We keep losing benchtop glue jobs because the operator waits while the machine runs. The customers assemble small electronics housings with reactive polyurethane hot melt. I want a benchtop dispensing robot with two tables, so one is loaded while the other gets its bead. Plan on 300 a year. Needle travel is 500 mm sideways, 300 mm front to back on each table and 100 mm up and down, at 500 mm/s on the flat and 200 mm/s vertically. Each table takes 10 kg, and some customers will hang a 5 kg tool on the head. Fixtures are up to 180 x 150 mm and, with the part in them, 100 mm tall. Repeatability should be 0.05 mm.

The glue comes in standard 30 ml Luer-lock barrels and runs at up to 120 °C; I'd like it ready within 15 minutes. Operators change barrels by hand, so keep mains voltage away from the hot end, and the head mustn't drop when the power goes. On the bench there's 220 V and 5 bar air in 6 mm tube. Programs come on a USB stick, and our teach pendant has a nine-pin D plug. Everything, control boxes and cables included, has to fit a bench space 1,000 wide, 800 deep and 750 high, and weigh under 75 kg so two people can lift it.

Parts and labour should stay under $2,800. We're a small machine builder: we saw, drill, mill and assemble, and buy in cut sheet. Our mill takes pieces up to 700 mm long, and any tooling we pay for has to serve the other machine sizes in the range too.

The designer's answer:

**One table in work, one under the operator's hands**

The cycle decides the layout. If the whole bridge travels front to back over two fixed tables, it sweeps both work areas, and the operator never has a still place to load. So I fix the bridge across the rear of a closed base and let each table run on its own axis. The needle stands 374 mm behind the front edge. A table at the front end of its stroke covers 130 to 300 mm, more than 20 mm ahead of the head's front, so it can be loaded while the head works on the other. Nothing yet keeps those hands out of the moving head and tables.

The tables are 200 x 170 mm on centres 320 mm apart. The needle's 500 mm reaches the outer edge of a centred 180 mm fixture exactly, and the 300 mm table stroke covers the full 170 mm plus the run to the loading place. The table tops lie 185 mm above the bench and the raised needle 301 mm, so 116 mm is free for the 100 mm fixtures.

**Speed on a stepper's budget**

A 5 mm ball screw would have to turn at 6,000 rpm for 500 mm/s. A 20 mm lead still needs 1,500 rpm, where a stepper has lost much of its torque. A 20-tooth pulley of 3 mm pitch moves 60 mm a turn, so 500 mm/s is 500 rpm. At 6,400 pulses a turn, one pulse is 0.0094 mm. The cost aim settles it: open-loop steppers and 15 mm HTD belts on all four axes, with no reducers or encoders.

- **Tables:** load, table and saddle come to about 11 kg. The 2 N m motor gives an estimated 105 N at speed, and 105/11 is 9.5 m/s² before friction.
- **X:** Z unit, head and a 5 kg tool are also about 11 kg. The 1.2 N m motor gives about 65 N, or 6 m/s².
- **Z:** head and tool weigh 6.6 kg, or 65 N. The counterbalance spring takes at least 5.5 N, which leaves 60 N against an estimated 90 N. The 2 N m power-off brake holds 2/0.00955 = 209 N at the belt.

Belts are set to 55 N a strand, 40 N on Z. If both strands share the pull alike, 105 N leaves a table's slack strand 55 − 52.5 = 2.5 N, and on Z the 60 N load leaves 40 − 30 = 10 N. The shorter strand takes more than half, near the motor almost all, so a table's and X's go slack for a moment under full pull. The controller has to keep both below 55/11 = 5 m/s², less friction; that is to be tested. At rest a table's motor shaft carries 110 N at 24.5 mm, or 2.7 N m, so I order motors rated for 150 N at 20 mm, which is 3.0 N m.

All guides are MGN15. X has two rails 61 mm apart, because head and tool hang up to 159 mm ahead of them: 65 N x 159/61 is 169 N, shared by two blocks, before the Z unit's own weight. Z gets by with one rail and two blocks 43 mm apart, since 65 N at 83 mm is 5.4 N m, or 125 N a block rated for over 4 kN. Each table also has one rail and two blocks. Every axis runs 1 mm past its stroke before it meets a urethane buffer. At full speed 11 kg brings ½ x 11 x 0.5² = 1.4 J, which the buffer takes in under 4 mm.

**A frame that pays for its tooling**

A cast or welded bridge would need a pattern or a weld fixture for each machine size. Profile dies serve any length, so base sides, front panel, columns, beam, Z body, Y bodies, saddles and covers are sawn from 6063-T6 extrusions. Beam and Z body share one section, 104 x 54 mm, a closed box behind a web with rail seats in front. At 590 and 318 mm a machine that is 272 m a year. The profile comes 0.4 mm full on the rail faces, which are milled together with the holes in one set-up. The 590 mm beam and the longest piece, the 642 mm X cover, fit our 700 mm mill.

X and Z also share one carriage, milled from 6061 plate, whose arms reach round the cover. All four axes share the motor mount, belt anchor, jaw and idler pin.

The columns are 32 x 105 mm hollow sections, each held to the base by four M8 screws and two dowels. More dowels locate the beam between them, so X comes square to the base sides without shimming. No dowels join the deck to them yet: its 0.3 mm gaps let it turn 0.6 mm in 583, or 0.3 mm over a table's stroke, so two have to be added. The deck is 8 mm 6061 plate on three steel cross members. Floor, rear panel, air box and temperature box are laser-cut steel, folded where needed; the caps of columns and Z unit and the head's lids are 5052 sheet. The cut parts ask for flat outlines with countersunk or tapped holes added in a jig. Heater sleeve, guard, nozzle, idler pins and spring posts are turned, which we have to buy in.

**Heat where the glue is, and nowhere else**

The barrel stands in a turned 6061 sleeve, 42 mm across with a 25.6 mm bore. Its wall holds an 80 W cartridge heater, a Pt100 probe and a 167 °C thermal fuse. The sleeve weighs about 0.28 kg, so 0.28 x 900 x 100 K is 25 kJ, or five minutes at 80 W before losses and glue.

A mains heater would bring 220 V and an earth wire through the moving cable chain to the operator's fingers. I put the controller in a separate box beside the machine, with a 24 V supply in it, and nothing above 24 V leaves that box.

That box has its own switch, so a stop of the robot alone would leave up to 80 W on the sleeve. The heater's plus lead therefore passes through a relay on the relay board in the base, which the stop circuit holds closed. The stop button cuts the heat too, and the sleeve warms up only once the robot is switched on and reset.

Two phenolic laminate pads separate the sleeve from its aluminium clamp, and a laminate collar carries the plug. The clamp alone would leave 36 mm of hot sleeve bare below it and 19 mm above. A laminate guard covers the lower length and a skirt on the collar the upper one, both with 2 mm of air inside. The guard touches the sleeve only in a 10 mm band, where a set screw holds it. How hot guard, skirt, clamp and the screws that reach the sleeve are to the touch is to be tested. The barrel's shoulder rests on the sleeve's floor and its Luer tip hangs free, so nothing wedges. Its lock collar presses a 1.5 mm O-ring into a 1.2 mm gap, a 20% squeeze. Two thumb screws in a swinging yoke hold the air adapter down. To change a barrel, the operator loosens them, tips the yoke forward and lifts the barrel out.

**Cables, assembly and service**

The harness climbs inside the left column, runs through a duct behind the beam and crosses to the Z unit in a cable chain with the 6 mm air tube. The X home sensor's lead goes down the right column. Regulator, valve and suck-back ejector sit in a steel box on the left column.

The base goes together first, then the Y axes. The X axis is built on the bench, pushed onto the left column and closed by the right one. Z unit, head, chain and air box follow. Then the floor goes in from below with its electronics on it, and the rear panel closes the base. Every plug between floor and frame lies within 170 mm of the rear opening, so unplugging the electronics means taking off one panel.

**Check against the brief**

- **Strokes:** met, 500, 300 on each table, and 100 mm.
- **Speeds:** to be tested; the running forces are estimates.
- **Fixtures:** met, 116 mm of height against 100; at 180 mm width the needle just reaches the outer edge.
- **Loads:** the drives carry them on estimated forces, to be tested. On two cross members the deck would sag an estimated 0.1 to 0.2 mm under a loaded table, so a third lies midway. A loaded table puts 108 N on it, 100 mm from the end of its 520 mm span, and bends it 108 x 100² x 420²/(3 x 210,000 x 20,000 x 520) = 0.03 mm. Between two members the halved span leaves an eighth of the deck's sag, at most 0.025 mm, and the members give 0.015 mm, so 0.04 mm in all. Loading one table still lowers the other, by about 0.02 mm.
- **Repeatability 0.05 mm:** to be tested; the other table's load takes up about 0.02 mm of it, which leaves 0.03 mm for drives and guides.
- **120 °C in 15 minutes:** to be tested in the middle of a full barrel; if the glue lags behind the sleeve, barrels need preheating.
- **No mains at the hot end; head held at power loss:** met, with 24 V at the head and 209 N of brake against 60 N.
- **Barrel, air, USB and pendant connections:** met as fittings and sockets. The motion and relay boards are still bare outlines in the model; their circuits, the software that reads the stick and the pendant's pin layout have to be worked out.
- **Space:** width and height met before the screens are added, about 860 wide with the temperature box and the head's cable loop, about 705 deep with the heater's rear cable, and 644 high. Depth isn't shown: the other 95 mm are for the mains plug behind and the pendant's plug in front, to be measured with their cables' bends.
- **Mass:** estimated at 67 kg with the temperature box, before the screens, which have to stay under 8 kg; to be weighed.
- **Cost:** not costed; quotes for 300 a year, with dies and screens, have to show it under $2,800. Belts, open-loop motors, shared profiles and repeated drive parts serve it.

Other weak spots remain. The lowest needle position is 16 mm above the table, so flat work needs a raised fixture. The motor supplier has yet to confirm the shaft load, which acceleration raises for moments. Several plugs on the motion board are alike, so their leads need labels. The nozzle has to stay bare; the sleeve's underside round it and the top 2 mm of its neck are bare too, and the barrel comes out as hot as the sleeve. So barrels are changed and the nozzle is wiped with gloves on.

Keeping hands out of the moving head and tables is missed, and that holds up the release. The model that follows doesn't have what this needs: fixed clear screens, one of them between the loading places, with an interlocked door before each place and a shutter behind it that closes it off from the head; the door opens only while its table stands in front of the closed shutter, and a hatch for barrel changes stops every axis. Stopping distances and the fit, within the bench space and in the 20 mm between table and head, are to be worked out.

design.py (build123d, millimetres) builds the pieces and their assembly, and ends with product, the parts list, where each made piece names the folder of its shop programs. Its other words: bodies: what moves as one, the first standing still; joins: how the copies of a body hold; joints: a tree, each at 0 in the pose drawn; stops: copies that meet at the end of a range; loops: pins that close a linkage; couples: gears, screws, belts and cables; springs: their two ends; cables: drawn only; order: each copy with the way it comes from, and how far; show: about six seconds of the product at work; beside: lies by the product; carries: the load of its use; yearly: how many are made in a year; spec: the ratings, loads, sizes and flows of such a product; drives: what moves each axis; tools: tool points with their payload. Part 1 of 4:

FILE: design.py
"""Benchtop twin-table hot-melt dispensing robot, travels 500 / 300 / 300 / 100, with its temperature box."""

import math
from collections import defaultdict
from contextlib import contextmanager

from build123d import *


# ---------------------------------------------------------------- sizes
# Base. Its pieces share the product's y (from the panel's knee) and z (from the bench).
BASE_HALF, BASE_FRONT, BASE_REAR = 295, 60, 643
FOOT_H = 15
DECK_Z, DECK_T, FLOOR_T, REAR_T, TRIM_T = 140, 8, 3, 2, 3
FLOOR_Z, UNDER_DECK = FOOT_H + FLOOR_T, DECK_Z - DECK_T
SIDE_W, SIDE_SLOTS, SIDE_FLUTES = 24, (31, 121), (10.5, 14.5, 18.5)
LEDGE_W, LEDGE_T, LEDGE_X = 45, 8, 260
CROSS_W, CROSS_H, CROSS_L, CROSS_Y = 30, 20, 540, (75, 297.5, 520)
CROSS_Z = UNDER_DECK - CROSS_H
CROSS_SCREWS, DECK_SCREWS, PANEL_SCREWS = (-7.5, 7.5), (-195, -125, 125, 195), (-225, 0, 225)
FLOOR_FRONT, FLOOR_LIP_Y, FLOOR_SCREWS, FEET_Y = 45, 52, (160, 350, 550), (110, 605)
KNEE_Z, SLOPE_Y, TOE_Y, PANEL_T, PANEL_HALF = 105, 38, 20, 3, 294
TRIM_SCREWS = [(55.5, 129), (41, 134), (6, 103.5), (25.5, 21), (54, 21.5)]
SLOPE = Plane((0, 0, KNEE_Z), (1, 0, 0), (0, KNEE_Z - DECK_Z, SLOPE_Y)).location  # the control face, from the knee up
FACE = Plane((0, 0, KNEE_Z), (1, 0, 0), (0, FOOT_H - KNEE_Z, -TOE_Y)).location  # the front face, from the knee down
CONTROL_ROW, KEYPAD_X, STOP_X, DISPLAY_AT = 25, -200, 251, (-34, 7)
BUTTONS = [("Green", -61), *((colour, 93 + 37 * k) for k, colour in enumerate(("Blue", "Red", "Yellow", "Green")))]
DSUB_AT, USB_AT, ROCKER_AT, DSUB_PITCH, USB_PITCH = (-208, -71), (-144, -71), (242, -58), 25, 30

# Electrics on the floor and the rear panel
# Every plug that joins the floor to the frame lies within 170 of the rear opening, and is reached with the machine on its feet.
SUPPLY_AT, FILTER_AT, EARTH_AT, MOTION_AT, RELAY_AT = (175, 265), (205, 515), (79, 626), (-15, 556), (114, 556)
DRIVERS_AT = {axis: (122 * (k - 1.5), 432) for k, axis in enumerate(("X", "Z", "Y1", "Y2"))}
SUPPLY_HOLES, DRIVER_PITCH, FILTER_PITCH, INLET_PITCH, FAN_PITCH = (50, 150), 112, 60, 40, 50
MOTION_SIZE, RELAY_SIZE, BOARD_T, STANDOFF_H = (170, 100), (80, 110), 1.6, 10
MOTION_HOLES = [(x, y) for x in (-80, 0, 80) for y in (-45, 45)]
RELAY_HOLES = [(x, y) for x in (-35, 35) for y in (-50, 50)]
MOTION_PLUGS = {"Y1 drive": (-66, 43), "X drive": (-50, 43), "Y2 drive": (-34, 43), "Z drive": (-18, 43),
                "Y1 home": (18, 43), "Y2 home": (34, 43), "X home": (50, 43), "Z home": (66, 43),
                "pendant": (-64, -43), "keypad": (-44, -43), "usb": (-24, -43), "buttons": (30, -43), "relay": (60, -43),
                "power": (76, 22), "fan": (76, 32), "stop": (-76, 24)}
RELAY_PLUGS = {"X": (-33, -38), "Z": (-22, -38), "Y1": (-11, -38), "Y2": (0, -38), "power": (20, -47),
               "control": (-19, 48), "valve": (0, 48), "brake": (12, 48), "stop": (24, 48), "heater": (-36, 0)}
INLET_X, FAN_X, HEAD_SOCKET_X, REAR_ROW, REAR_EARTH = 115, 20, -55, 75, (72, 90)
HARNESS_Y, HARNESS_Z, HARNESS_D, DUCT_Y, LEAD_HOLE = 565, 74, 25, 593, 10  # a sensor's JST GH plug, 6.5 across, passes the lead grommets

# Columns and beam
COLUMN_W, COLUMN_Y, COLUMN_D, COLUMN_TOP, CAP_T = 32, 512, 105, 524, 2
COLUMN_REAR = COLUMN_Y + COLUMN_D
COLUMN_IN, COLUMN_OUT, COLUMN_END = 8, 5, 10  # walls
COLUMN_BOLTS = [(y, z) for y in (535, 594) for z in (52, 96)]
COLUMN_DOWELS, BEAM_DOWELS, COLUMN_POCKET = [(531, 109), (598, 109)], [(-38, -5), (38, -5)], 6.5
CAP_SCREWS = (-47.5, 47.5)
BEAM_Z, X_SEAT, Z_SEAT, Z_X = 470, 533, 457, -12

# Each axis has a frame of its own: x along the travel toward the motor, z up from the rail's seat.
Y_X, Y_SEAT = 160, DECK_Z + 5
Y_FRAMES = {name: Plane((s * Y_X, 0, Y_SEAT), (0, 1, 0), (0, 0, 1)).location for name, s in (("Y1", -1), ("Y2", 1))}
X_FRAME = Plane((0, X_SEAT, BEAM_Z), (1, 0, 0), (0, -1, 0)).location
Z_FRAME = Plane((Z_X, Z_SEAT, 0), (0, 0, 1), (0, -1, 0)).location
TRAVELS, OVERTRAVEL = {"X": (-250 - Z_X, 250 - Z_X), "Y1": (-100, 200), "Y2": (-100, 200), "Z": (-100, 0)}, 1
RANGES = {name: (low - OVERTRAVEL, high + OVERTRAVEL) for name, (low, high) in TRAVELS.items()}  # from buffer to buffer

# MGN15 guides, HTD 3M belts and 57 mm motors
RAIL_W, RAIL_H, RAIL_PITCH, RAIL_SEAT, RAILS = 15, 10, 40, 5.5, {"X": 600, "Y": 400, "Z": 200}
BLOCK_L, BLOCK_W, BLOCK_TOP, BLOCK_AT, BLOCK_HOLES = 42, 32, 16, (-21.5, 21.5), (20, 25)
TEETH, BELT_PITCH, BELT_W, BELT_T, PULLEY_R, PULLEY_SCREW_Z = 20, 3, 15, 1.2, 9.17, -5.5
MOTOR_W, MOTOR_BOLTS, MOTOR_PILOT, SHAFT_D, SHAFT_L = 56.4, 47.14, 38.1, 8, 30
MOTOR_L, BRAKE_L, MOTOR_FLANGE, MOTOR_HOLE, MOTOR_SCREW_L, LOCK_WASHER_T = {"X": 56, "Y": 76, "Z": 56}, 40, 5, 5.1, 10, 0.8
MOUNT_L, MOUNT_W, MOUNT_T, MOUNT_HOLES, PULLEY_SLOT = 57, 78, 5, (20, 67), (28, 24)
ANCHOR_TEETH, ANCHOR_GROOVE, ANCHOR_SEAT, ANCHOR_H, ANCHOR_SCREWS, ANCHOR_Y, JAW_Z, JAW_T = 6, (1.9, 1.3), 17, 22, (-4.5, 4.5), 1.5, 18, 3
ANCHOR_L, ANCHOR_HEEL = ANCHOR_TEETH * BELT_PITCH, 1.4
PIN_SEAT, BEARINGS_Z, CIRCLIP_Z = -4, (-1.5, 8), 13.05  # from the belt's lower edge
STOP_L, STOP_W, STOP_SEAT, STOP_SCREWS, STOP_H = 27, 12, 15.5, (14, 22), {"Y": 20, "Z": 30}
# A buffer (300 N/mm) takes the rated load at full speed (1.5 J and the motor's pull) in under 4; 5 or more is free behind it at every end.
BUFFER_D, BUFFER_L, SADDLE_BUFFER, CARRIAGE_BUFFER = 10, 10, (22, 15.5), (28, 25)  # y and z where it is struck
SENSOR_PITCH, SENSOR_BASE, SENSOR_LEAD, Y_SENSOR, Z_SENSOR, FLAG_SCREWS, FLAG_OFFSET, FLAG_T = 19, 2.5, 35, 31.5, 24.5, (16.5, 26.5), 6, 1
SENSOR_SOCKET, FLAG_BASE, FLAG_TIP = 3, (12, 30), 40

# Y modules and tables
Y_FRONT, Y_REAR, Y_HALF, Y_TOP, Y_END_T, Y_FOOT = 62, 628, 63, 25, 6, DECK_Z - Y_SEAT
Y_BODY_PORT, Y_COVER_PORT, Y_FLUTES = (48, 2.5), (58, 20), (-48, 48)
Y_AT, Y_MOTOR, Y_IDLER, Y_BELT, Y_RAIL_AT, Y_LANE = 315, 590, 129.5, (-28, -1), 365, -2
Y_BODY_SCREWS, Y_DOWELS = [(x, y) for x in (100, 535) for y in (-28, 28)], [(120, 28), (600, 28)]
SADDLE_L, SADDLE_TOP, RISER_TOP, TABLE_SCREWS = 76, 21.5, 32, (56, 143)
TABLE_W, TABLE_L, TABLE_T, TABLE_GRID = 200, 170, 8, (45, 42.5, 4, 5)

# The profile of beam and Z body, its cover and its carriage
AXIS_HALF, AXIS_BACK, AXIS_LIP, WEB, TROUGH, BACK_WALL, SHOULDER = 52, -39, 15, -9, -2, 5, 2
AXIS_PORTS = [(s * 46, z) for s in (-1, 1) for z in (-8, -33)]
RAIL_Y, AXIS_BELT, ANCHOR_X = 30.5, (0, 2), -13
COVER_HALF, COVER_TOP, COVER_T, COVER_PORTS = 42, 33, 2, [(-38, 28.5), (38, 28.5)]
CARRIAGE_L, CARRIAGE_TOP, ARM_TOP, ARM_L, ARM_Y, ARM_SCREWS = 78, 24, 37, 64, 51, (-18.5, 0, 18.5)
ARM_DOWEL_X, ARM_DOWEL_IN, STRIKER_L, STRIKER_W, STRIKER_TOP = -9, 8, 8, 12, 30
X_MOTOR, X_IDLER, X_SENSOR = 264, -289.5, (-21, 27.6)
X_COVER_HALF, X_COVER_SCREW, END_CAP_X, END_CAP_FOOT = 321, (316, 16), 300, X_SEAT - COLUMN_Y
DUCT_BACK, DUCT_T, DUCT_PORTS, DUCT_HOLE_X = X_SEAT - COLUMN_REAR, 4, [(-46, -67), (46, -67)], 208
Z_BOTTOM, Z_TOP, Z_CAP_T, Z_AT, BOX_BOTTOM, BOX_BACK, BOX_WALL = 323, 641, 3, 530, 551, -116, 4
Z_MOTOR, Z_IDLER, Z_RAIL_AT, Z_LEAD, POST_TAPPED = 602, 384.5, 480, 563, 7.5
SPANS = {"X": X_MOTOR - X_IDLER, "Y": Y_MOTOR - Y_IDLER, "Z": Z_MOTOR - Z_IDLER}  # for belts of 389, 327 and 165 teeth
BOX_PORTS, BOX_HOLE = [(s * 46.5, z) for s in (-1, 1) for z in (-47, -110)], (567, 0)
SPRING_Y, SPRING_TOP, SPRING_LOW, POST_GROOVE, POST_NECK = 40.5, 632, -21.5, 7, 4
SPRING_D, SPRING_WIRE, SPRING_COILS, SPRING_FREE, SPRING_TENSION = 12, 1.1, 90, 120, 4.5  # close-wound with 4.5 N, 0.13 N/mm
HOOK_OVER = (POST_NECK + SPRING_WIRE) / 2
SPRING_L = SPRING_TOP - Z_AT - SPRING_LOW + 2 * HOOK_OVER

# Cable chain: the turn at each pin, from the fixed end
CHAIN_PITCH, CHAIN_H, CHAIN_W, CHAIN_X, CHAIN_Y, CHAIN_TAB = 27, 22, 36, 115, 596, 3
CHAIN_TURNS = [0] * 11 + [10, 34, 39, 39, 29, 16, 6, 4, 3] + [0] * 3
CHAIN_Z, CHAIN_SCREWS = BEAM_Z + AXIS_HALF + CHAIN_H / 2, [(36, -7), (36, 7)]
LANES = {"heater": (5, -8.5, 0), "air": (6, -1, 0), "motor": (5, 5.5, 0), "brake": (3, 10.5, 2), "sensor": (2, 10.5, -2)}  # d and place in the chain
CLIP_LANE, CLIP_H, BOX_CLIP, PLATE_CLIP_Z = 7, 9, (618, -57), 539
LEAD_SLEEVE = 6.5  # from the motor box to the head, the heater's lead runs in a heat-proof sleeve
BRACKET_LEG, BRACKET_T, BRACKET_L, BRACKET_X, BRACKET_SCREWS, BRACKET_DROP = 40, 4, 28, 26, (-9, 1), 25

# Head: x and y from the nozzle's axis, z from the bench
HEAD_Y, PLATE_W, PLATE_NECK, PLATE_T, PLATE_BOTTOM = 374, 114, 66, 8, 350
HEAD = Pos(Z_X, HEAD_Y, 0)
PLATE_FACE = Z_SEAT - ARM_TOP - PLATE_T - HEAD_Y
CLAMP_Z, CLAMP_TOP, CLAMP_HALF, CLAMP_R, CLAMP_FRONT, CLAMP_BASE, PAD_BACK, PAD_W = (362, 403), 415, 24, 6, -30, 27, 24, 32
CLAMP_STEP, CLAMP_HOLE_X = 15, CLAMP_HALF + 4.2
CLAMP_ROWS = [sum(CLAMP_Z) / 2 + (k - 1.5) * CLAMP_STEP for k in range(4)]  # the spare rows set the head one step higher
CLAMP_SCREWS = [(s * CLAMP_HOLE_X, z) for s in (-1, 1) for z in CLAMP_ROWS[1::2]]
CLAMP_DOWELS = [(s * 18, CLAMP_ROWS[2]) for s in (-1, 1)]
PAD_Z, PAD_PLAY, PAD_POCKET, KEY_D, KEY_IN, KEY_Z = CLAMP_Z[0] + 2, 0.5, 2.5, 3, 5.5, 398.5
CLAMP_SET_SCREWS, PAD_SCREWS = [(s * 12, z) for s in (-1, 1) for z in (371, 394)], [(s * 12, sum(CLAMP_Z) / 2) for s in (-1, 1)]
SLEEVE_D, SLEEVE_Z, SLEEVE_BORE, SLEEVE_FLOOR = 42, (326, 436), 25.6, 351  # bore: 0.3 over a 30 ml barrel
NECK_D, NECK_H = 28, 12
POCKET_R, POCKETS = 17, {"Cartridge heater": (270, 5, 40), "Probe": (235, 4, 30), "Thermal cut-out": (305, 5.4, 18)}  # angle, d, length
KEEPER_T, KEEPER_D, KEEPER_SCREWS = 1, 32, [polar(POCKET_R, angle) for angle in (330, 150)]
NOZZLE_AF, NOZZLE_HEX, NOZZLE_L, NEEDLE_D, NEEDLE_BORE, NEEDLE_TIP = 14, 10, 17, 1, 0.7, 301
NOZZLE_THREAD, NOZZLE_THREADED, SLEEVE_TAPPED, SEAL_BORE, SEAL_D, SEAL_CORD, SEAL_GAP = 12, (3, 13.5), 16.5, 10.3, 7, 1.5, 1.2
LUER_D, LUER_TAPER, LUER_L, LOCK_D, LOCK_BORE, LOCK_L = 4, 0.06, 8.1, 10, 7, 6  # ISO 594-2 Luer lock: the barrel's tip, and the collar round it
NOZZLE_SHANK = SLEEVE_FLOOR - LOCK_L - SEAL_GAP - SLEEVE_Z[0]  # with the barrel's shoulder on the sleeve's floor, its collar squeezes the seal by 20%
COLLAR_Z, COLLAR_D, COLLAR_EAR, COLLAR_FRONT, COLLAR_BOX, LID_T, SOCKET_Y = (422, 444), 52, 35, -47, 44, 2, -38
COLLAR_MID, COLLAR_SET_Z, LID_SCREWS, TERMINAL_SCREWS = sum(COLLAR_Z) / 2, 427, (-29, 29), (34, 12)
GUARD_D, GUARD_BORE, GUARD_Z, GUARD_GRIP, GUARD_SCREW_Z, GUARD_SCREW_IN, SKIRT_Z = 51, 46, (325, 361), (339, 349), 344, 1, 404  # 1 clear of the clamp
TERMINAL_ROOM = (12, 428, 442, 33)  # half width, floor, roof, depth
YOKE_T, YOKE_W, YOKE_TOP, YOKE_PIVOT, THUMB_X, BARREL_TOP, ADAPTER_TOP = 4, 18, 502, 431, 16, 461, 470
DISC_GAP, YOKE_LOBE, PIVOT_D, PIVOT_WASHER_T, THUMB_TURNS, YOKE_SWING = 0.7, 20, 8, 1.2, 8, (-17, 66)
YOKE_IN, PIVOT_L = COLLAR_EAR + DISC_GAP, DISC_GAP + YOKE_T
DISC_D, DISC_BORE, DISC_T, DISC_FREE = 16, 8.2, 0.4, 0.9  # DIN 2093 C 16

# Air box
AIR_X, AIR_Z, AIR_T, AIR_SCREW_X, AIR_SCREWS = -380, (48, 365), 1.5, -306, (120, 226, 332)
REGULATOR_AT, GAUGE_X, EJECTOR_AT, FITTING_X, FITTINGS_Y = (540, 296), -351, (540, 105), -365, (562, 596)
VALVE_AT, VALVE_PITCH, TUBE_HOLE = (-352, 180), 20, (596, 476)

# Temperature box: from the middle of its front edge on the bench
BOX = Pos(-419, 63, 0)
CASE_W, CASE_D, CASE_Z, CASE_T, CASE_R, CASE_LIP, CHASSIS_T, RECESS = 186, 190, (10, 96), 1, 10, 58, 1.5, 5
CHASSIS_Z = CASE_Z[0] + CASE_T
BOX_FEET, BOX_ROW, PID_X, BOX_SWITCH_X = [(s * 68, y) for s in (-1, 1) for y in (20, 170)], 52, -41, 55
SSR_AT, SSR_PITCH, BOX_INLET_X, BOX_SOCKET_X, BOX_EARTH, CASE_BOND = (22, 54), 47.6, -45, 50, (-10, 155), (-68, 95)
SSR_HOLES, HEATER_SUPPLY_AT, HEATER_SUPPLY_HOLES = [(SSR_AT[0], SSR_AT[1] + s * SSR_PITCH / 2) for s in (-1, 1)], (0, 114), (98, 33)

SKIM = 0.4  # the profiles, which all sizes of the maker's machines share, are extruded this much fuller on the faces that are milled
EDGE_BREAK = 0.3  # the chamfer on cut edges that a hand or a cable meets
REAM_SHORT = 0.6  # a reamer stops this far from the drill's cone
COARSE = {3: 0.5, 4: 0.7, 5: 0.8, 6: 1, 8: 1.25, 12: 1.75}
CLEARANCE = {3: 3.4, 4: 4.5, 5: 5.5, 6: 6.6, 8: 9}
COUNTERBORE = {3: 6, 4: 8, 5: 9.5, 6: 11, 8: 14}
PX, NX, PY, NY, PZ, NZ = (Vector(v) for v in ((1, 0, 0), (-1, 0, 0), (0, 1, 0), (0, -1, 0), (0, 0, 1), (0, 0, -1)))
ADD, CUT, BOTH, HERE = Mode.ADD, Mode.SUBTRACT, (-1, 1), Location()


# ---------------------------------------------------------------- features
def corners(dx, dy, x=0, y=0):
    """The four points of a dx by dy pattern about x, y."""
    return [(x + i * dx / 2, y + j * dy / 2) for i in BOTH for j in BOTH]


def polar(r, degrees):
    return r * math.cos(math.radians(degrees)), r * math.sin(math.radians(degrees))


def symmetric(half):
    """An outline from its right half."""
    return [*half, *((-p[0], *p[1:]) for p in reversed(half))]


def outline(points, radius=0, mode=ADD):
    """A polygon in the open sketch; a point's third number is the radius of that corner."""
    flat = [p[:2] for p in points]
    if sum(a[0] * b[1] - a[1] * b[0] for a, b in zip(flat, flat[1:] + flat[:1])) < 0:
        flat.reverse()
    face = Face(Wire.make_polygon(flat))
    for x, y, *own in points:
        if r := (own[0] if own else radius):
            face = face.fillet_2d(r, [min(face.vertices(), key=lambda v: math.hypot(v.X - x, v.Y - y))])
    add(face, mode=mode)


def panel(x0, x1, y0, y1, radius=0, mode=ADD):
    outline([(x0, y0), (x1, y0), (x1, y1), (x0, y1)], radius, mode)


def window(at, w, h, radius, mode=CUT):
    with Locations(at):
        RectangleRounded(w, h, radius, mode=mode)


def circles(points, d, mode=CUT):
    with Locations(*points):
        Circle(d / 2, mode=mode)


def block(x0, x1, y0, y1, z0, z1, mode=ADD):
    with Locations(((x0 + x1) / 2, (y0 + y1) / 2, (z0 + z1) / 2)):
        Box(abs(x1 - x0), abs(y1 - y0), abs(z1 - z0), mode=mode)


def rod(d, start, way, length, mode=ADD):
    with Locations(Plane(start, z_dir=way)):
        Cylinder(d / 2, length, align=(Align.CENTER, Align.CENTER, Align.MIN), mode=mode)


def disc(d, z0, z1, mode=ADD):
    rod(d, (0, 0, z0), PZ, z1 - z0, mode)


def hexagon(af, z0, z1, mode=ADD):
    with BuildSketch(Plane.XY.offset(z0)) as flats:
        RegularPolygon(af / 2, 6, major_radius=False)
    extrude(flats.sketch, z1 - z0, mode=mode)


def turned(profile, mode=ADD):
    """Revolves (radius, z) points about z."""
    with BuildSketch(Plane.XZ) as half:
        outline(profile)
    revolve(half.sketch, Axis.Z, mode=mode)


def hole(points, way, d, depth, pitch=0, blind=False, seat=None, sink=0, ream=False):
    """Drilled holes that enter at points. pitch: tapped; seat: a counterbore (d, depth); sink: a countersink's d."""
    r, core, past = d / 2, round(d - pitch - 0.2 * ream, 1) / 2, 3 * pitch + REAM_SHORT * ream
    mouth = [(seat[0] / 2, 0), (seat[0] / 2, seat[1]), (r, seat[1])] if seat else [(sink / 2, 0), (r, sink / 2 - r)] if sink else [(r, 0)]
    run_out = [(core, depth), (core, depth + past)] if blind and past else []
    tip = depth + (past + 0.6 * core if blind else 0)
    drill = Solid.revolve(Face(Wire.make_polygon([(x, 0, z) for x, z in [(0, 0), *mouth, (r, depth), *run_out, (0, tip)]])), 360, Axis.Z)
    with Locations(*(Plane(p, z_dir=way) for p in points)):
        add(drill, mode=CUT)


def tapped(points, way, m, depth, blind=False):
    hole(points, way, m, depth, COARSE[m], blind)


def clearance(points, way, m, depth):
    hole(points, way, CLEARANCE[m], depth)


def counterbored(points, way, m, depth, head):
    hole(points, way, CLEARANCE[m], depth, seat=(COUNTERBORE[m], head))


def countersunk(points, way, m, depth):
    hole(points, way, CLEARANCE[m], depth, sink=2.24 * m)  # ISO 10642


def dowel_holes(points, way, d, depth, blind=False):
    """Reamed for pressed ISO 2338 pins."""
    hole(points, way, d - 0.02, depth, blind=blind, ream=True)


def dowel_seats(points, way, d, depth, blind=False):
    """Slips over two pins: a reamed hole locates the piece, and a slot in line with it clocks it."""
    first, second = map(Vector, points)
    hole([first], way, d + 0.02, depth, blind=blind, ream=True)
    with BuildSketch(Plane(second, second - first, way)) as slot:
        SlotCenterToCenter(2, d + 0.02)
    extrude(slot.sketch, depth, mode=CUT)


def spot(frame, *point):
    """A point of that frame in the product."""
    return (frame * Pos(*point)).position


def along(frame, way):
    return spot(frame, *way) - frame.position


def chain_pins(turns):
    """x, z and heading at each pin of the cable chain, from the fixed end to the moving one."""
    x, z, heading, pins = CHAIN_X, CHAIN_Z, 180, []
    for turn in turns:
        heading -= turn
        pins.append((x, z, heading))
        dx, dz = polar(CHAIN_PITCH, heading)
        x, z = x + dx, z + dz
    return [*pins, (x, z, 0)]


def rail_holes(length):
    count = round(length / RAIL_PITCH)
    return [(k - (count - 1) / 2) * RAIL_PITCH for k in range(count)]


CHAIN_END_X, CHAIN_END_Z, _ = chain_pins(CHAIN_TURNS)[-1]
BRACKET_Z = CHAIN_END_Z - CHAIN_H / 2
Y_STOPS = [(Y_AT + end + s * (SADDLE_L / 2 + BUFFER_L), s) for end, s in zip(RANGES["Y1"], BOTH)]
Z_STOPS = [(Z_AT + end + s * (CARRIAGE_L / 2 + BUFFER_L), s) for end, s in zip(RANGES["Z"], BOTH)]
Y_HOME, Z_HOME = Y_AT + TRAVELS["Y1"][1] + SENSOR_LEAD, Z_AT + SENSOR_LEAD
Z_BODY_SCREWS = corners(2 * ARM_Y, 2 * ARM_SCREWS[2], BEAM_Z)
FLOOR_HOLES = [(s * LEDGE_X, y) for s in BOTH for y in FLOOR_SCREWS] + [(x, FLOOR_LIP_Y) for x in PANEL_SCREWS]
STANDOFFS = [(at[0] + x, at[1] + y) for at, holes in ((MOTION_AT, MOTION_HOLES), (RELAY_AT, RELAY_HOLES)) for x, y in holes]
DRIVER_HOLES = [(x + s * DRIVER_PITCH / 2, y) for x, y in DRIVERS_AT.values() for s in BOTH]
FILTER_HOLES = [(FILTER_AT[0] + s * FILTER_PITCH / 2, FILTER_AT[1]) for s in BOTH]
REAR_SCREWS = [(s * (BASE_HALF - SIDE_W / 2), z) for s in BOTH for _, z in COLUMN_BOLTS[:2]]
X_LEAD = (END_CAP_X + 10, BEAM_Z + X_SENSOR[0] - 4)  # the X sensor's lead enters the column


# ---------------------------------------------------------------- base
def side_section(side):
    """Hollow profile with two T-slots outside and two ledges inside; x = 0 is its outer face."""
    with BuildSketch(Plane.XZ.offset(-BASE_FRONT)) as section:
        wall = [(0, FOOT_H, 1.5), (SIDE_W, FOOT_H), (SIDE_W, FLOOR_Z, 0), (LEDGE_W, FLOOR_Z), (LEDGE_W, FLOOR_Z + LEDGE_T),
                (SIDE_W, FLOOR_Z + LEDGE_T, 2), (SIDE_W, CROSS_Z - LEDGE_T, 2), (LEDGE_W, CROSS_Z - LEDGE_T), (LEDGE_W, CROSS_Z),
                (SIDE_W, CROSS_Z), (SIDE_W, DECK_Z), (0, DECK_Z, 4)]
        outline([(-side * a, *rest) for a, *rest in wall], 0.5)
        for z in SIDE_SLOTS:
            panel(side, -side * 4, z - 3, z + 3, mode=CUT)
            panel(-side * 3, -side * 8, z - 5.5, z + 5.5, 1, CUT)
        for a in SIDE_FLUTES:
            outline([(-side * a - 1, DECK_Z), (-side * a, DECK_Z - 0.8), (-side * a + 1, DECK_Z)], mode=CUT)
        for a, z0, z1 in ((12, 21, 46), (5, 58, 90), (12, 102, 134)):
            panel(-side * a, -side * (SIDE_W - 5), z0, z1, 2, CUT)
    return section.sketch


def base_side(side):
    ledge = side * (LEDGE_X - BASE_HALF)
    with BuildPart() as part:
        extrude(side_section(side), BASE_REAR - BASE_FRONT, dir=PY)
        tapped([(ledge, y + dy, CROSS_Z) for y in CROSS_Y for dy in CROSS_SCREWS], NZ, 5, LEDGE_T)
        tapped([(ledge, y, FLOOR_Z) for y in FLOOR_SCREWS], PZ, 4, LEDGE_T)
        tapped([(ledge, y, FLOOR_Z) for y in FEET_Y], PZ, 8, LEDGE_T)
        tapped([(0, y, z) for y, z in COLUMN_BOLTS], NX * side, 8, SIDE_W)
        dowel_holes([(0, y, z) for y, z in COLUMN_DOWELS], NX * side, 6, SIDE_W / 2)
        hole([(0, HARNESS_Y, HARNESS_Z)], NX * side, HARNESS_D, SIDE_W)
        tapped([(-side * SIDE_W / 2, BASE_REAR, z) for _, z in REAR_SCREWS[:2]], NY, 5, 12, blind=True)
    return part.part


def make_left_side():
    return base_side(-1)


def make_right_side():
    return base_side(1)


def make_cross_member():
    with BuildPart() as part:
        block(-CROSS_L / 2, CROSS_L / 2, -CROSS_W / 2, CROSS_W / 2, 0, CROSS_H)
        counterbored([(s * LEDGE_X, y, CROSS_H) for s in BOTH for y in CROSS_SCREWS], NZ, 5, CROSS_H, 8)
        tapped([(x, 0, CROSS_H) for x in DECK_SCREWS], NZ, 5, 11, blind=True)
        clearance([(x, CROSS_W / 2, CROSS_H / 2) for x in PANEL_SCREWS], NY, 5, CROSS_W)
    return part.part


def front_section():
    with BuildSketch(Plane.YZ.offset(-PANEL_HALF)) as section:
        outline([(BASE_FRONT, DECK_Z), (SLOPE_Y, DECK_Z, 3), (0, KNEE_Z, 2), (TOE_Y, FOOT_H, 2), (FLOOR_FRONT - 0.5, FOOT_H),
                 (FLOOR_FRONT - 0.5, FLOOR_Z, 0), (BASE_FRONT, FLOOR_Z), (BASE_FRONT, FLOOR_Z + LEDGE_T), (46, FLOOR_Z + LEDGE_T), (41, 19),
                 (22.2, 19), (3.3, 104), (38.1, 136), (51, 136), (51, 114), (BASE_FRONT, 114)], 0.5)
        circles(TRIM_SCREWS[1:4], 7.5, ADD)
    return section.sketch


def make_front_panel():
    with BuildPart() as part:
        extrude(front_section(), 2 * PANEL_HALF, dir=PX)
        with BuildSketch(Plane(SLOPE)):
            window((KEYPAD_X + DISPLAY_AT[0], CONTROL_ROW + DISPLAY_AT[1]), 35, 17, 2.5, ADD)
            circles([(x, CONTROL_ROW) for _, x in BUTTONS], 16.2, ADD)  # 16 mm push buttons
            circles([(STOP_X, CONTROL_ROW)], 22.3, ADD)  # IEC 60947-5-1, 22 mm
        extrude(amount=-PANEL_T - 0.1, mode=CUT)
        with BuildSketch(Plane(FACE)):
            window(DSUB_AT, 19.6, 11.4, 2.5, ADD)  # DE-9
            window(USB_AT, 17, 10, 2.5, ADD)  # USB A
            window(ROCKER_AT, 30, 22, 2.5, ADD)  # KCD4 rocker
        extrude(amount=-PANEL_T - 0.1, mode=CUT)
        tapped([spot(FACE, DSUB_AT[0] + s * DSUB_PITCH / 2, DSUB_AT[1]) for s in BOTH], along(FACE, NZ), 3, PANEL_T + 0.1)
        clearance([spot(FACE, USB_AT[0] + s * USB_PITCH / 2, USB_AT[1]) for s in BOTH], along(FACE, NZ), 3, PANEL_T + 0.1)
        tapped([(x, BASE_FRONT, CROSS_Z + CROSS_H / 2) for x in PANEL_SCREWS], NY, 5, 9)
        tapped([(x, FLOOR_LIP_Y, FLOOR_Z) for x in PANEL_SCREWS], PZ, 4, LEDGE_T)
        for s in BOTH:
            tapped([(s * PANEL_HALF, y, z) for y, z in TRIM_SCREWS], NX * s, 3, 8, blind=True)
    return part.part


def corner_trim(side):
    with BuildPart() as part:
        with BuildSketch(Plane.YZ):
            outline([(BASE_FRONT, DECK_Z + 0.5), (SLOPE_Y - 0.5, DECK_Z + 0.5), (-0.5, KNEE_Z), (TOE_Y - 0.5, FOOT_H - 0.5), (BASE_FRONT, FOOT_H - 0.5)], 2)
        extrude(amount=side * TRIM_T)
        countersunk([(side * TRIM_T, y, z) for y, z in TRIM_SCREWS], NX * side, 3, TRIM_T)
    return part.part


def make_left_trim():
    return corner_trim(-1)


def make_right_trim():
    return corner_trim(1)


def make_deck():
    half = BASE_HALF - SIDE_W - 0.3
    under = lambda points: [spot(frame, x, y, Y_FOOT) for frame in Y_FRAMES.values() for x, y in points]
    with BuildPart() as part:
        with BuildSketch(Plane.XY.offset(UNDER_DECK)):
            panel(-half, half, BASE_FRONT + 0.3, BASE_REAR - 0.3, 1)
            with Locations(*((p.X, p.Y) for p in under([(Y_MOTOR, Y_BELT[0])]))):
                SlotOverall(*PULLEY_SLOT, rotation=90, mode=CUT)
        extrude(amount=DECK_T)
        countersunk([(x, y, DECK_Z) for x in DECK_SCREWS for y in CROSS_Y], NZ, 5, DECK_T)  # all holes lie under the Y modules
        tapped(under([*Y_BODY_SCREWS, (Y_IDLER, Y_BELT[0])]), NZ, 5, DECK_T)
        tapped(under(corners(*MOUNT_HOLES, Y_MOTOR, Y_BELT[0])), NZ, 4, DECK_T)
        hole(under([(Y_HOME, Y_SENSOR)]), NZ, LEAD_HOLE, DECK_T)
        dowel_holes(under(Y_DOWELS), NZ, 4, DECK_T)
    return part.part


def make_floor():
    half = BASE_HALF - SIDE_W - 0.5
    with BuildPart() as part:
        with BuildSketch():
            panel(-half, half, FLOOR_FRONT, BASE_REAR - 0.3, 2)
            circles(FLOOR_HOLES + corners(*SUPPLY_HOLES, *SUPPLY_AT), CLEARANCE[4])
            circles([(s * LEDGE_X, y) for s in BOTH for y in FEET_Y], CLEARANCE[8])
            with Locations((0, 105)), GridLocations(14, 0, 20, 1):
                SlotOverall(40, 5, rotation=90, mode=CUT)  # air inlet
        extrude(amount=FLOOR_T)
        hole([(x, y, FLOOR_T) for x, y in STANDOFFS], NZ, 4.2, FLOOR_T)
        hole([(*EARTH_AT, FLOOR_T)], NZ, 4, FLOOR_T)
        tapped([(x, y, FLOOR_T) for x, y in DRIVER_HOLES + FILTER_HOLES], NZ, 3, FLOOR_T)
    return part.part


def make_rear_panel():
    with BuildPart() as part:
        with BuildSketch(Plane.XZ):
            panel(-BASE_HALF, BASE_HALF, FOOT_H, DECK_Z, 4)
            circles(REAR_SCREWS, CLEARANCE[5])
            circles([(HEAD_SOCKET_X, REAR_ROW)], 12.2)  # GX12
            window((INLET_X, REAR_ROW), 27.5, 31.5, 2)  # IEC 60320 C14 with fuse
            for k, length in enumerate((28, 44, 52, 56, 52, 44, 28)):
                with Locations((FAN_X, REAR_ROW + 7.5 * (k - 3))):
                    SlotOverall(length, 4.5, mode=CUT)
            circles(corners(FAN_PITCH, FAN_PITCH, FAN_X, REAR_ROW), CLEARANCE[4])
            circles([(INLET_X + s * INLET_PITCH / 2, REAR_ROW) for s in BOTH], CLEARANCE[3])
        extrude(amount=-REAR_T)
        hole([(REAR_EARTH[0], REAR_T, REAR_EARTH[1])], NY, 4, REAR_T)
    return part.part


def bare_board(size, holes):
    with BuildPart() as part:
        with BuildSketch():
            Rectangle(*size)
            circles(holes, 3.2)
        extrude(amount=BOARD_T)
    return part.part


def make_motion_board():
    return bare_board(MOTION_SIZE, MOTION_HOLES)


def make_relay_board():
    return bare_board(RELAY_SIZE, RELAY_HOLES)


# ---------------------------------------------------------------- shared by the four drives
def make_motor_mount():
    """The belts are set to 55 N a strand on X and Y and to 40 N on Z, so that both strands stay taut with the rated load."""
    with BuildPart() as part:
        with BuildSketch():
            RectangleRounded(MOUNT_L, MOUNT_W, 5)
            Circle(MOTOR_PILOT / 2 + 0.1, mode=CUT)  # NEMA 23 pilot, 0.2 of play
            with Locations(*corners(*MOUNT_HOLES)):
                SlotCenterToCenter(4, CLEARANCE[4], mode=CUT)  # the belt is tensioned here
        extrude(amount=MOUNT_T)
        tapped([(x, y, MOUNT_T) for x, y in corners(MOTOR_BOLTS, MOTOR_BOLTS)], NZ, 4, MOUNT_T)
    return part.part


def make_belt_anchor():
    """Lies inside the belt's loop; six grooves take the teeth, each end lies in a gap, and the heel props the jaw."""
    face = -PULLEY_R
    with BuildPart() as part:
        with BuildSketch(Plane.YZ):
            outline([(face, 0), (5.5, 0), (5.5, ANCHOR_SEAT), (-3, ANCHOR_SEAT), (-3, ANCHOR_H), (face - BELT_T, ANCHOR_H),
                     (face - BELT_T, ANCHOR_H - ANCHOR_HEEL), (face, ANCHOR_H - ANCHOR_HEEL)])
        extrude(amount=ANCHOR_L / 2, both=True)
        with BuildSketch(Plane.XZ.offset(PULLEY_R)):
            with GridLocations(BELT_PITCH, 0, ANCHOR_TEETH, 1):
                SlotCenterToCenter(2 * BELT_W, ANCHOR_GROOVE[0], rotation=90)  # HTD 3M, straight over the belt's whole width
        extrude(amount=-ANCHOR_GROOVE[1], mode=CUT)
        tapped([(x, face, JAW_Z) for x in ANCHOR_SCREWS], PY, 3, 6.6, blind=True)
        tapped([(x, ANCHOR_Y, ANCHOR_SEAT) for x in ANCHOR_SCREWS], NZ, 3, 7, blind=True)
    return part.part


def make_belt_jaw():
    back = -PULLEY_R - BELT_T
    with BuildPart() as part:
        with BuildSketch(Plane.XZ.offset(-back)):
            panel(-ANCHOR_L / 2, ANCHOR_L / 2, 0, ANCHOR_H, 1)
        extrude(amount=JAW_T)
        countersunk([(x, back - JAW_T, JAW_Z) for x in ANCHOR_SCREWS], PY, 3, JAW_T)
    return part.part


IDLER_PIN = [(0, -7), (1.9, -7), (2.5, -6.4), (2.5, -1.6), (1.9, -1.6), (1.9, 0), (7, 0), (7, 2), (3.25, 2), (3.25, 2.5), (2.495, 2.5),
             (2.495, 17), (2.4, 17), (2.4, 17.7), (2.495, 17.7), (2.495, 19.9), (2.1, 20.3), (0, 20.3)]  # M5; 685 seats; DIN 471 groove
SPRING_POST = [(0, -7), (1.5, -7), (2, -6.5), (2, -1.5), (1.5, -1.5), (1.5, 0), (3, 0), (3, POST_GROOVE - 0.75), (POST_NECK / 2, POST_GROOVE - 0.75),
               (POST_NECK / 2, POST_GROOVE + 0.75), (3, POST_GROOVE + 0.75), (3, 10.5), (2.5, 11), (0, 11)]  # M4
DRIVER_SLOT = (1.5, 1.2)


def slotted_pin(profile):
    top, (width, depth) = profile[-1][1], DRIVER_SLOT
    with BuildPart() as part:
        turned(profile)
        block(-4, 4, -width / 2, width / 2, top - depth, top, CUT)
    return part.part


def make_idler_pin():
    return slotted_pin(IDLER_PIN)


def make_spring_post():
    return slotted_pin(SPRING_POST)


def stop_block(high, buffer_z):
    with BuildPart() as part:
        block(0, STOP_L, -STOP_W / 2, STOP_W / 2, 0, high)
        counterbored([(x, 0, high) for x in STOP_SCREWS], NZ, 3, high, high - STOP_SEAT)
        tapped([(0, 0, buffer_z)], PX, 3, 7, blind=True)
    return part.part


def make_stop_block():
    return stop_block(STOP_H["Y"], SADDLE_BUFFER[1])


def make_z_stop_block():
    return stop_block(STOP_H["Z"], CARRIAGE_BUFFER[1])


def make_home_flag():
    half, (start, end) = FLAG_T / 2, FLAG_BASE
    with BuildPart() as part:
        with BuildSketch(Plane.YZ.offset(start)):
            outline([(-10.5, 0), (half, 0, 2 * FLAG_T), (half, 6), (-half, 6), (-half, FLAG_T, FLAG_T), (-10.5, FLAG_T)])
        extrude(amount=end - start)
        block(end, FLAG_TIP, -half, half, 2.5, 6)
        with BuildSketch():
            circles([(x, -FLAG_OFFSET) for x in FLAG_SCREWS], CLEARANCE[3], ADD)
        extrude(amount=FLAG_T, mode=CUT)
    return part.part


def anchor_window(x, y):
    panel(x - 13.5, x + 13.5, y - 14, y - 2.5, 3.2, CUT)


def block_screws(rails):
    return [p for y in rails for x in BLOCK_AT for p in corners(*BLOCK_HOLES, x, y)]


def sensor_holes(x, y, depth):
    hole([(x, y, 0)], NZ, LEAD_HOLE + 2, depth)
    tapped([(x, y + s * SENSOR_PITCH / 2, 0) for s in BOTH], NZ, 3, depth)


# ---------------------------------------------------------------- Y modules
Y_START, Y_LENGTH = Y_FRONT + Y_END_T, Y_REAR - Y_FRONT - 2 * Y_END_T
Y_ENDS = ((Y_START, PX), (Y_START + Y_LENGTH, NX))


def y_body_section(stock=0):
    with BuildSketch(Plane.YZ.offset(Y_START)) as section:
        outline([(-52, Y_FOOT), (52, Y_FOOT), (52, 6.5), (44, 6.5), (44, 0), (11, 0), (11, SHOULDER), (RAIL_W / 2 - stock, SHOULDER, 0), (RAIL_W / 2 - stock, stock, 0),
                 (-14, stock, 0), (-14, Y_LANE), (-44, Y_LANE), (-44, 6.5), (-52, 6.5)], 0.5)
    return section.sketch


def make_y_body():
    with BuildPart() as part:
        extrude(y_body_section(), Y_LENGTH, dir=PX)
        with BuildSketch(Plane.XY.offset(Y_FOOT)):
            with Locations((Y_MOTOR, Y_BELT[0]), (Y_IDLER, Y_BELT[0])):
                SlotOverall(*PULLEY_SLOT)
        extrude(amount=-Y_FOOT, mode=CUT)
        tapped([(Y_RAIL_AT + x, 0, 0) for x in rail_holes(RAILS["Y"])], NZ, 3, -Y_FOOT)
        tapped([(face + s * x, SADDLE_BUFFER[0], 0) for face, s in Y_STOPS for x in STOP_SCREWS], NZ, 3, -Y_FOOT)
        sensor_holes(Y_HOME, Y_SENSOR, -Y_FOOT)
        clearance([(x, y, Y_LANE) for x, y in Y_BODY_SCREWS if y < 0], NZ, 5, Y_LANE - Y_FOOT)
        hole([(x, y, 0) for x, y in Y_BODY_SCREWS if y > 0], NZ, CLEARANCE[5], -Y_FOOT, seat=(11, -Y_LANE))
        dowel_seats([(x, y, 0) for x, y in Y_DOWELS], NZ, 4, -Y_FOOT)
        for x, way in Y_ENDS:
            tapped([(x, s * Y_BODY_PORT[0], Y_BODY_PORT[1]) for s in BOTH], way, 4, 11, blind=True)
    return part.part


def y_cover_section():
    edge, top = Y_HALF - 0.5, Y_TOP - 0.2
    with BuildSketch(Plane.YZ.offset(Y_START)) as section:
        outline(symmetric([(edge, top, 5), (edge, 12.5), (edge - 2.5, 12.5), (edge - 2.5, 16.5), (54.5, 16.5, 2), (54.5, 22.3, 1)]), 0.5)
        for y in Y_FLUTES:
            outline([(y - 1, top), (y, top - 0.4), (y + 1, top)], mode=CUT)
    return section.sketch


def make_y_cover():
    with BuildPart() as part:
        extrude(y_cover_section(), Y_LENGTH, dir=PX)
        for x, way in Y_ENDS:
            tapped([(x, s * Y_COVER_PORT[0], Y_COVER_PORT[1]) for s in BOTH], way, 3, 8, blind=True)
    return part.part


def make_y_end_plate():
    with BuildPart() as part:
        with BuildSketch(Plane.YZ):
            outline(symmetric([(Y_HALF, Y_FOOT, 1), (Y_HALF, Y_TOP, 5)]))
        extrude(amount=Y_END_T)
        countersunk([(0, s * Y_BODY_PORT[0], Y_BODY_PORT[1]) for s in BOTH], PX, 4, Y_END_T)
        countersunk([(0, s * Y_COVER_PORT[0], Y_COVER_PORT[1]) for s in BOTH], PX, 3, Y_END_T)
    return part.part


def saddle_section(stock=0):
    """Passes under the cover's skirts and rises to the table on both sides; the rib beside the guide blocks meets the buffers."""
    with BuildSketch(Plane.YZ.offset(-SADDLE_L / 2)) as section:
        outline(symmetric([(47, BLOCK_TOP, 1), (47, 7.5), (54, 7.5), (54, 4), (76, 4), (76, RISER_TOP + stock, 0), (67, RISER_TOP + stock, 0), (67, 11.5, 1),
                           (53.5, 11.5, 2), (53.5, SADDLE_TOP, 1)]), 0.5)
        panel(-BLOCK_W / 2, BLOCK_W / 2, BLOCK_TOP - stock, BLOCK_TOP + 1)
        outline([(17, BLOCK_TOP + 1, 0), (17, 10), (24.5, 10), (24.5, 14), (28, 14), (28, BLOCK_TOP + 1, 0)], 0.5)
    return section.sketch


def make_saddle():
    thick = SADDLE_TOP - BLOCK_TOP
    with BuildPart() as part:
        extrude(saddle_section(), SADDLE_L, dir=PX)
        with BuildSketch(Plane.XY.offset(BLOCK_TOP)):
            panel(-13.5, 13.5, Y_BELT[0] - 14, Y_BELT[0] - 2.5, 3.2)  # the belt anchor's head
        extrude(amount=thick, mode=CUT)
        counterbored([(x, y, SADDLE_TOP) for x, y in block_screws([0]) + [(x, Y_BELT[0] + ANCHOR_Y) for x in ANCHOR_SCREWS]], NZ, 3, thick, 3)
        tapped([(x, Y_SENSOR + FLAG_OFFSET, SADDLE_TOP) for x in FLAG_SCREWS], NZ, 3, thick)
        tapped([(x, y, RISER_TOP) for x, y in corners(*TABLE_SCREWS)], NZ, 4, 10, blind=True)
    return part.part


def make_table():
    with BuildPart() as part:
        with BuildSketch():
            RectangleRounded(TABLE_L, TABLE_W, 4)
        extrude(amount=TABLE_T)
        chamfer(part.edges().group_by(Axis.Z)[-1], 0.5)
        tapped([(p.position.X, p.position.Y, TABLE_T) for p in GridLocations(*TABLE_GRID)], NZ, 4, TABLE_T)
        counterbored([(x, y, TABLE_T) for x, y in corners(*TABLE_SCREWS)], NZ, 4, TABLE_T, 4.5)
    return part.part


# ---------------------------------------------------------------- bridge
def column_section(side):
    """x = 0 is the face toward the base."""
    with BuildSketch(Plane.XY.offset(FOOT_H)) as section:
        panel(0, side * COLUMN_W, COLUMN_Y, COLUMN_REAR, 2)
        panel(side * COLUMN_IN, side * (COLUMN_W - COLUMN_OUT), COLUMN_Y + COLUMN_END, COLUMN_REAR - COLUMN_END, 1, CUT)
        for x in (0, side * COLUMN_W):
            for y in (COLUMN_Y + 13, COLUMN_REAR - 13):
                outline([(x - 1, y), (x, y - 2), (x + 1, y), (x, y + 2)], mode=CUT)
    return section.sketch


def column(side):
    inward = NX * side
    on_beam = lambda ports: [(X_SEAT - z, BEAM_Z + y, *radius) for y, z, *radius in ports]
    with BuildPart() as part:
        extrude(column_section(side), COLUMN_TOP - FOOT_H, dir=PZ)
        for m, bolts in ((8, COLUMN_BOLTS), (6, on_beam(AXIS_PORTS)), (5, on_beam(DUCT_PORTS))):  # heads bear on the inner wall
            hole([(side * COLUMN_W, y, z) for y, z in bolts], inward, COUNTERBORE[m], COLUMN_OUT, sink=COUNTERBORE[m] + 2 * EDGE_BREAK)
            clearance([(0, y, z) for y, z in bolts], -inward, m, COLUMN_IN)
        dowel_seats([(0, y, z) for y, z in COLUMN_DOWELS], -inward, 6, COLUMN_IN)
        dowel_seats([(0, y, z) for y, z in on_beam(BEAM_DOWELS)], -inward, 4, COLUMN_IN)
        with BuildSketch(Plane.YZ):  # room behind the X cover for rails, idler and buffer, and for the guide blocks in an overrun
            outline(on_beam(symmetric([(36, COVER_TOP), (36, 17), (48, 17, 3.2), (48, -1, 3.2), (13, -1), (13, -4.5, 3.2)])))
        extrude(amount=side * COLUMN_POCKET, mode=CUT)
        hole([(0, HARNESS_Y, HARNESS_Z)], -inward, HARNESS_D, COLUMN_IN)
        tapped([(side * (X_COVER_SCREW[0] - BASE_HALF), COLUMN_Y, BEAM_Z + k * X_COVER_SCREW[1]) for k in (-1, 0, 1)], PY, 4, COLUMN_END)
        tapped([(side * COLUMN_W / 2, COLUMN_Y + COLUMN_D / 2 + y, COLUMN_TOP) for y in CAP_SCREWS], NZ, 3, 8, blind=True)
        if side > 0:  # the X sensor's lead
            hole([(X_LEAD[0] - BASE_HALF, COLUMN_Y, X_LEAD[1])], PY, LEAD_HOLE, COLUMN_END)
        else:  # the harness, the air box, its tube and its valve's lead
            for y, way in ((COLUMN_Y, PY), (COLUMN_REAR, NY)):
                tapped([(AIR_SCREW_X + BASE_HALF, y, z) for z in AIR_SCREWS], way, 4, COLUMN_END)
            hole([(-COLUMN_W, *TUBE_HOLE)], PX, 9.5, COLUMN_OUT)
            hole([(0, DUCT_Y, BEAM_Z)], NX, HARNESS_D, COLUMN_IN)
            hole([(-COLUMN_W, HARNESS_Y, HARNESS_Z)], PX, 9.5, COLUMN_OUT)
    return part.part


def make_left_column():
    return column(-1)


def make_right_column():
    return column(1)


def make_column_cap():
    with BuildPart() as part:
        with BuildSketch():
            RectangleRounded(COLUMN_W, COLUMN_D, 2)
            circles([(0, y) for y in CAP_SCREWS], CLEARANCE[3])
        extrude(amount=CAP_T)
    return part.part


def axis_section(start, stock=0):
    """A closed box behind the web; two rail seats with shoulders and the belt's trough before it."""
    inner = AXIS_BACK + BACK_WALL
    with BuildSketch(Plane.YZ.offset(start)) as section:
        outline(symmetric([(AXIS_HALF, AXIS_BACK, 1), (AXIS_HALF, AXIS_LIP, 2), (47, AXIS_LIP), (47, SHOULDER), (RAIL_Y + RAIL_W / 2 - stock, SHOULDER, 0),
                           (RAIL_Y + RAIL_W / 2 - stock, stock, 0), (12.5, stock, 0), (12.5, TROUGH, 0)]), 0.5)
        outline(symmetric([(40, inner, 0.5), (40, -27), (47, -25), (47, -16), (40, -14), (40, WEB, 0.5)]), 1, CUT)
        for y in (-AXIS_HALF, AXIS_HALF):
            for z in (-17, 3):
                outline([(y - 1, z), (y, z - 2), (y + 1, z), (y, z + 2)], mode=CUT)
    return section.sketch


def drive_openings(motor, idler):
    """The motor's window in the back, the pulley's slot in the web, and the threads of mount and idler"""
    with BuildSketch(Plane.XY.offset(AXIS_BACK)) as back:
        panel(motor - 32, motor + (37 if motor == X_MOTOR else 32), -39.5, 39.5, 5.2)
    extrude(back.sketch, BACK_WALL, mode=CUT)
    with BuildSketch(Plane.XY.offset(WEB)) as slot:
        with Locations((motor, 0)):
            SlotOverall(*PULLEY_SLOT)
    extrude(slot.sketch, -WEB, mode=CUT)
    tapped([(x, y, 0) for x, y in corners(*MOUNT_HOLES, motor)], NZ, 4, -WEB)
    tapped([(idler, 0, TROUGH)], NZ, 5, TROUGH - WEB)

def make_beam():
    with BuildPart() as part:
        extrude(axis_section(-BASE_HALF), 2 * BASE_HALF, dir=PX)
        drive_openings(X_MOTOR, X_IDLER)
        tapped([(x, s * RAIL_Y, 0) for s in BOTH for x in rail_holes(RAILS["X"])], NZ, 3, -WEB)
        for s in BOTH:
            tapped([(s * BASE_HALF, y, z) for y, z in AXIS_PORTS], NX * s, 6, 14, blind=True)
            dowel_holes([(s * BASE_HALF, y, z) for y, z in BEAM_DOWELS], NX * s, 4, 6.5, blind=True)
    return part.part


def cover_section(start):
    inner = COVER_TOP - COVER_T
    with BuildSketch(Plane.YZ.offset(start)) as section:
        outline(symmetric([(COVER_HALF, COVER_TOP, 3), (COVER_HALF, CARRIAGE_TOP + 1), (35, CARRIAGE_TOP + 1, 2), (35, inner)]), 0.5)
        for y in (-27, 27):
            outline([(y - 1, COVER_TOP), (y, COVER_TOP - 0.4), (y + 1, COVER_TOP)], mode=CUT)
    return section.sketch


def make_x_cover():
    with BuildPart() as part:
        extrude(cover_section(-X_COVER_HALF), 2 * X_COVER_HALF, dir=PX)
        clearance([(x, y, COVER_TOP) for x, y in corners(2 * X_COVER_SCREW[0], 2 * X_COVER_SCREW[1])], NZ, 4, COVER_T)
    return part.part


def make_beam_end_cap():
    """Closes the X cover and carries the buffer and the home sensor; x = 0 is its inner face."""
    lip, seat, screw_x = X_COVER_HALF - END_CAP_X + 0.2, COVER_TOP - COVER_T, X_COVER_SCREW[0] - END_CAP_X
    with BuildPart() as part:
        with BuildSketch(Plane.XY.offset(END_CAP_FOOT)):
            outline([(0, -34), (lip, -34), (lip, -COVER_HALF), (lip + 3, -COVER_HALF, 1), (lip + 3, COVER_HALF, 1), (lip, COVER_HALF), (lip, 34), (0, 34)])
            circles([(lip - 2.2, s * 34) for s in BOTH], 4.4)  # reliefs for the cover's corners
            with Locations((0, X_SENSOR[0])):
                SlotOverall(24.4, 8.4, mode=CUT)  # the sensor's lead
        extrude(amount=COVER_TOP - END_CAP_FOOT)
        block(0, lip, -COVER_HALF, COVER_HALF, seat, COVER_TOP, CUT)
        rod(LEAD_HOLE + 4, (X_LEAD[0] - END_CAP_X, X_LEAD[1] - BEAM_Z, END_CAP_FOOT), PZ, 2, CUT)  # the lead's grommet
        clearance([(screw_x, s * X_COVER_SCREW[1], seat) for s in BOTH], NZ, 4, seat - END_CAP_FOOT)
        counterbored([(screw_x, 0, seat)], NZ, 4, seat - END_CAP_FOOT, 4.5)
        tapped([(0, *CARRIAGE_BUFFER), *((0, X_SENSOR[0] + s * SENSOR_PITCH / 2, X_SENSOR[1]) for s in BOTH)], PX, 3, 7, blind=True)
    return part.part


def duct_section():
    with BuildSketch(Plane.YZ.offset(-BASE_HALF)) as section:
        outline(symmetric([(AXIS_HALF, DUCT_BACK, 2), (AXIS_HALF, AXIS_BACK), (AXIS_HALF - DUCT_T, AXIS_BACK), (AXIS_HALF - DUCT_T, DUCT_BACK + 3, 1)]), 0.5)
        circles(DUCT_PORTS, 10, ADD)
    return section.sketch


def make_rear_duct():
    with BuildPart() as part:
        extrude(duct_section(), 2 * BASE_HALF, dir=PX)
        with BuildSketch(Plane.XZ.offset(-AXIS_HALF)):
            with Locations((DUCT_HOLE_X, X_SEAT - CHAIN_Y)):
                RectangleRounded(44, 30, 6)
        extrude(amount=12, mode=CUT)
        tapped([(CHAIN_X + x, AXIS_HALF, X_SEAT - CHAIN_Y + y) for x, y in CHAIN_SCREWS], NY, 4, 11)
        for s in BOTH:
            tapped([(s * BASE_HALF, y, z) for y, z in DUCT_PORTS], NX * s, 5, 14, blind=True)
    return part.part


def make_carriage():
    """For X and Z alike: its two arms reach round the cover."""
    half, arm, thick, roof = CARRIAGE_L / 2, ARM_L / 2, CARRIAGE_TOP - BLOCK_TOP, AXIS_BELT[1] + ANCHOR_SEAT
    with BuildPart() as part:
        with BuildSketch(Plane.XY.offset(BLOCK_TOP)):
            outline(symmetric([(arm, -56.5), (arm, -48, 4.2), (half, -48), (half, 48), (arm, 48, 4.2), (arm, 56.5)]))
            anchor_window(ANCHOR_X, 0)
        extrude(amount=thick)
        for s in BOTH:
            block(-arm, arm, s * 46.5, s * 56.5, CARRIAGE_TOP, ARM_TOP)
        for end, s in ((1, 1), (-1, 1), (-1, -1)):  # strikers for the buffers
            y = s * CARRIAGE_BUFFER[0]
            block(end * half, end * (half - STRIKER_L), y - STRIKER_W / 2, y + STRIKER_W / 2, CARRIAGE_TOP, STRIKER_TOP)
        block(-half, half, -14, 14, BLOCK_TOP, roof, CUT)  # the belt's channel
        counterbored([(x, y, CARRIAGE_TOP) for x, y in block_screws([-RAIL_Y, RAIL_Y])], NZ, 3, thick, 3.5)
        clearance([(ANCHOR_X + x, ANCHOR_Y, CARRIAGE_TOP) for x in ANCHOR_SCREWS], NZ, 3, CARRIAGE_TOP - roof)
        tapped([(x, y, CARRIAGE_TOP) for x in FLAG_SCREWS for y in (Z_SENSOR + FLAG_OFFSET, X_SENSOR[0] - FLAG_OFFSET)], NZ, 3, thick)
        tapped([(SPRING_LOW, SPRING_Y, CARRIAGE_TOP)], NZ, 4, thick)
        tapped([(x, s * ARM_Y, ARM_TOP) for x in ARM_SCREWS for s in BOTH], NZ, 5, 11, blind=True)
        dowel_holes([(ARM_DOWEL_X, s * ARM_Y, ARM_TOP) for s in BOTH], NZ, 4, ARM_DOWEL_IN, blind=True)
    return part.part


# ---------------------------------------------------------------- Z unit
Z_ENDS = ((Z_BOTTOM, PX), (Z_TOP, NX))


def make_z_body():
    with BuildPart() as part:
        extrude(axis_section(Z_BOTTOM), Z_TOP - Z_BOTTOM, dir=PX)
        drive_openings(Z_MOTOR, Z_IDLER)
        tapped([(Z_RAIL_AT + x, -RAIL_Y, 0) for x in rail_holes(RAILS["Z"])], NZ, 3, -WEB)
        tapped([(face + s * x, CARRIAGE_BUFFER[0], 0) for face, s in Z_STOPS for x in STOP_SCREWS], NZ, 3, -WEB)
        sensor_holes(Z_HOME, Z_SENSOR, -WEB)
        tapped([(SPRING_TOP, SPRING_Y, SHOULDER)], NZ, 4, POST_TAPPED, blind=True)
        hole([(x, y, 0) for x, y in Z_BODY_SCREWS], NZ, 9, -WEB)  # the screws pass the web and bear on the back
        clearance([(x, y, AXIS_BACK) for x, y in Z_BODY_SCREWS], PZ, 5, BACK_WALL)
        dowel_seats([(BEAM_Z + s * ARM_Y, -ARM_DOWEL_X, AXIS_BACK) for s in BOTH], PZ, 4, BACK_WALL)
        hole([(Z_LEAD, Z_SENSOR, AXIS_BACK)], PZ, LEAD_HOLE, BACK_WALL)
        for x, way in Z_ENDS:
            tapped([(x, y, z) for y, z in AXIS_PORTS], way, 3, 8, blind=True)
    return part.part


def make_z_cover():
    with BuildPart() as part:
        extrude(cover_section(Z_BOTTOM), Z_TOP - Z_BOTTOM, dir=PX)
        for x, way in Z_ENDS:
            tapped([(x, y, z) for y, z in COVER_PORTS], way, 3, 8, blind=True)
    return part.part


def z_cap(back, ports, side):
    with BuildPart() as part:
        with BuildSketch(Plane.YZ):
            outline(symmetric([(AXIS_HALF, back), (AXIS_HALF, AXIS_LIP), (COVER_HALF + 0.5, AXIS_LIP), (COVER_HALF + 0.5, COVER_TOP, 3)]), 2)
        extrude(amount=side * Z_CAP_T)
        countersunk([(side * Z_CAP_T, y, z) for y, z in ports], NX * side, 3, Z_CAP_T)
    return part.part


def make_z_top_cap():
    return z_cap(BOX_BACK, AXIS_PORTS + COVER_PORTS + BOX_PORTS, 1)


def make_z_bottom_cap():
    return z_cap(AXIS_BACK, AXIS_PORTS + COVER_PORTS, -1)
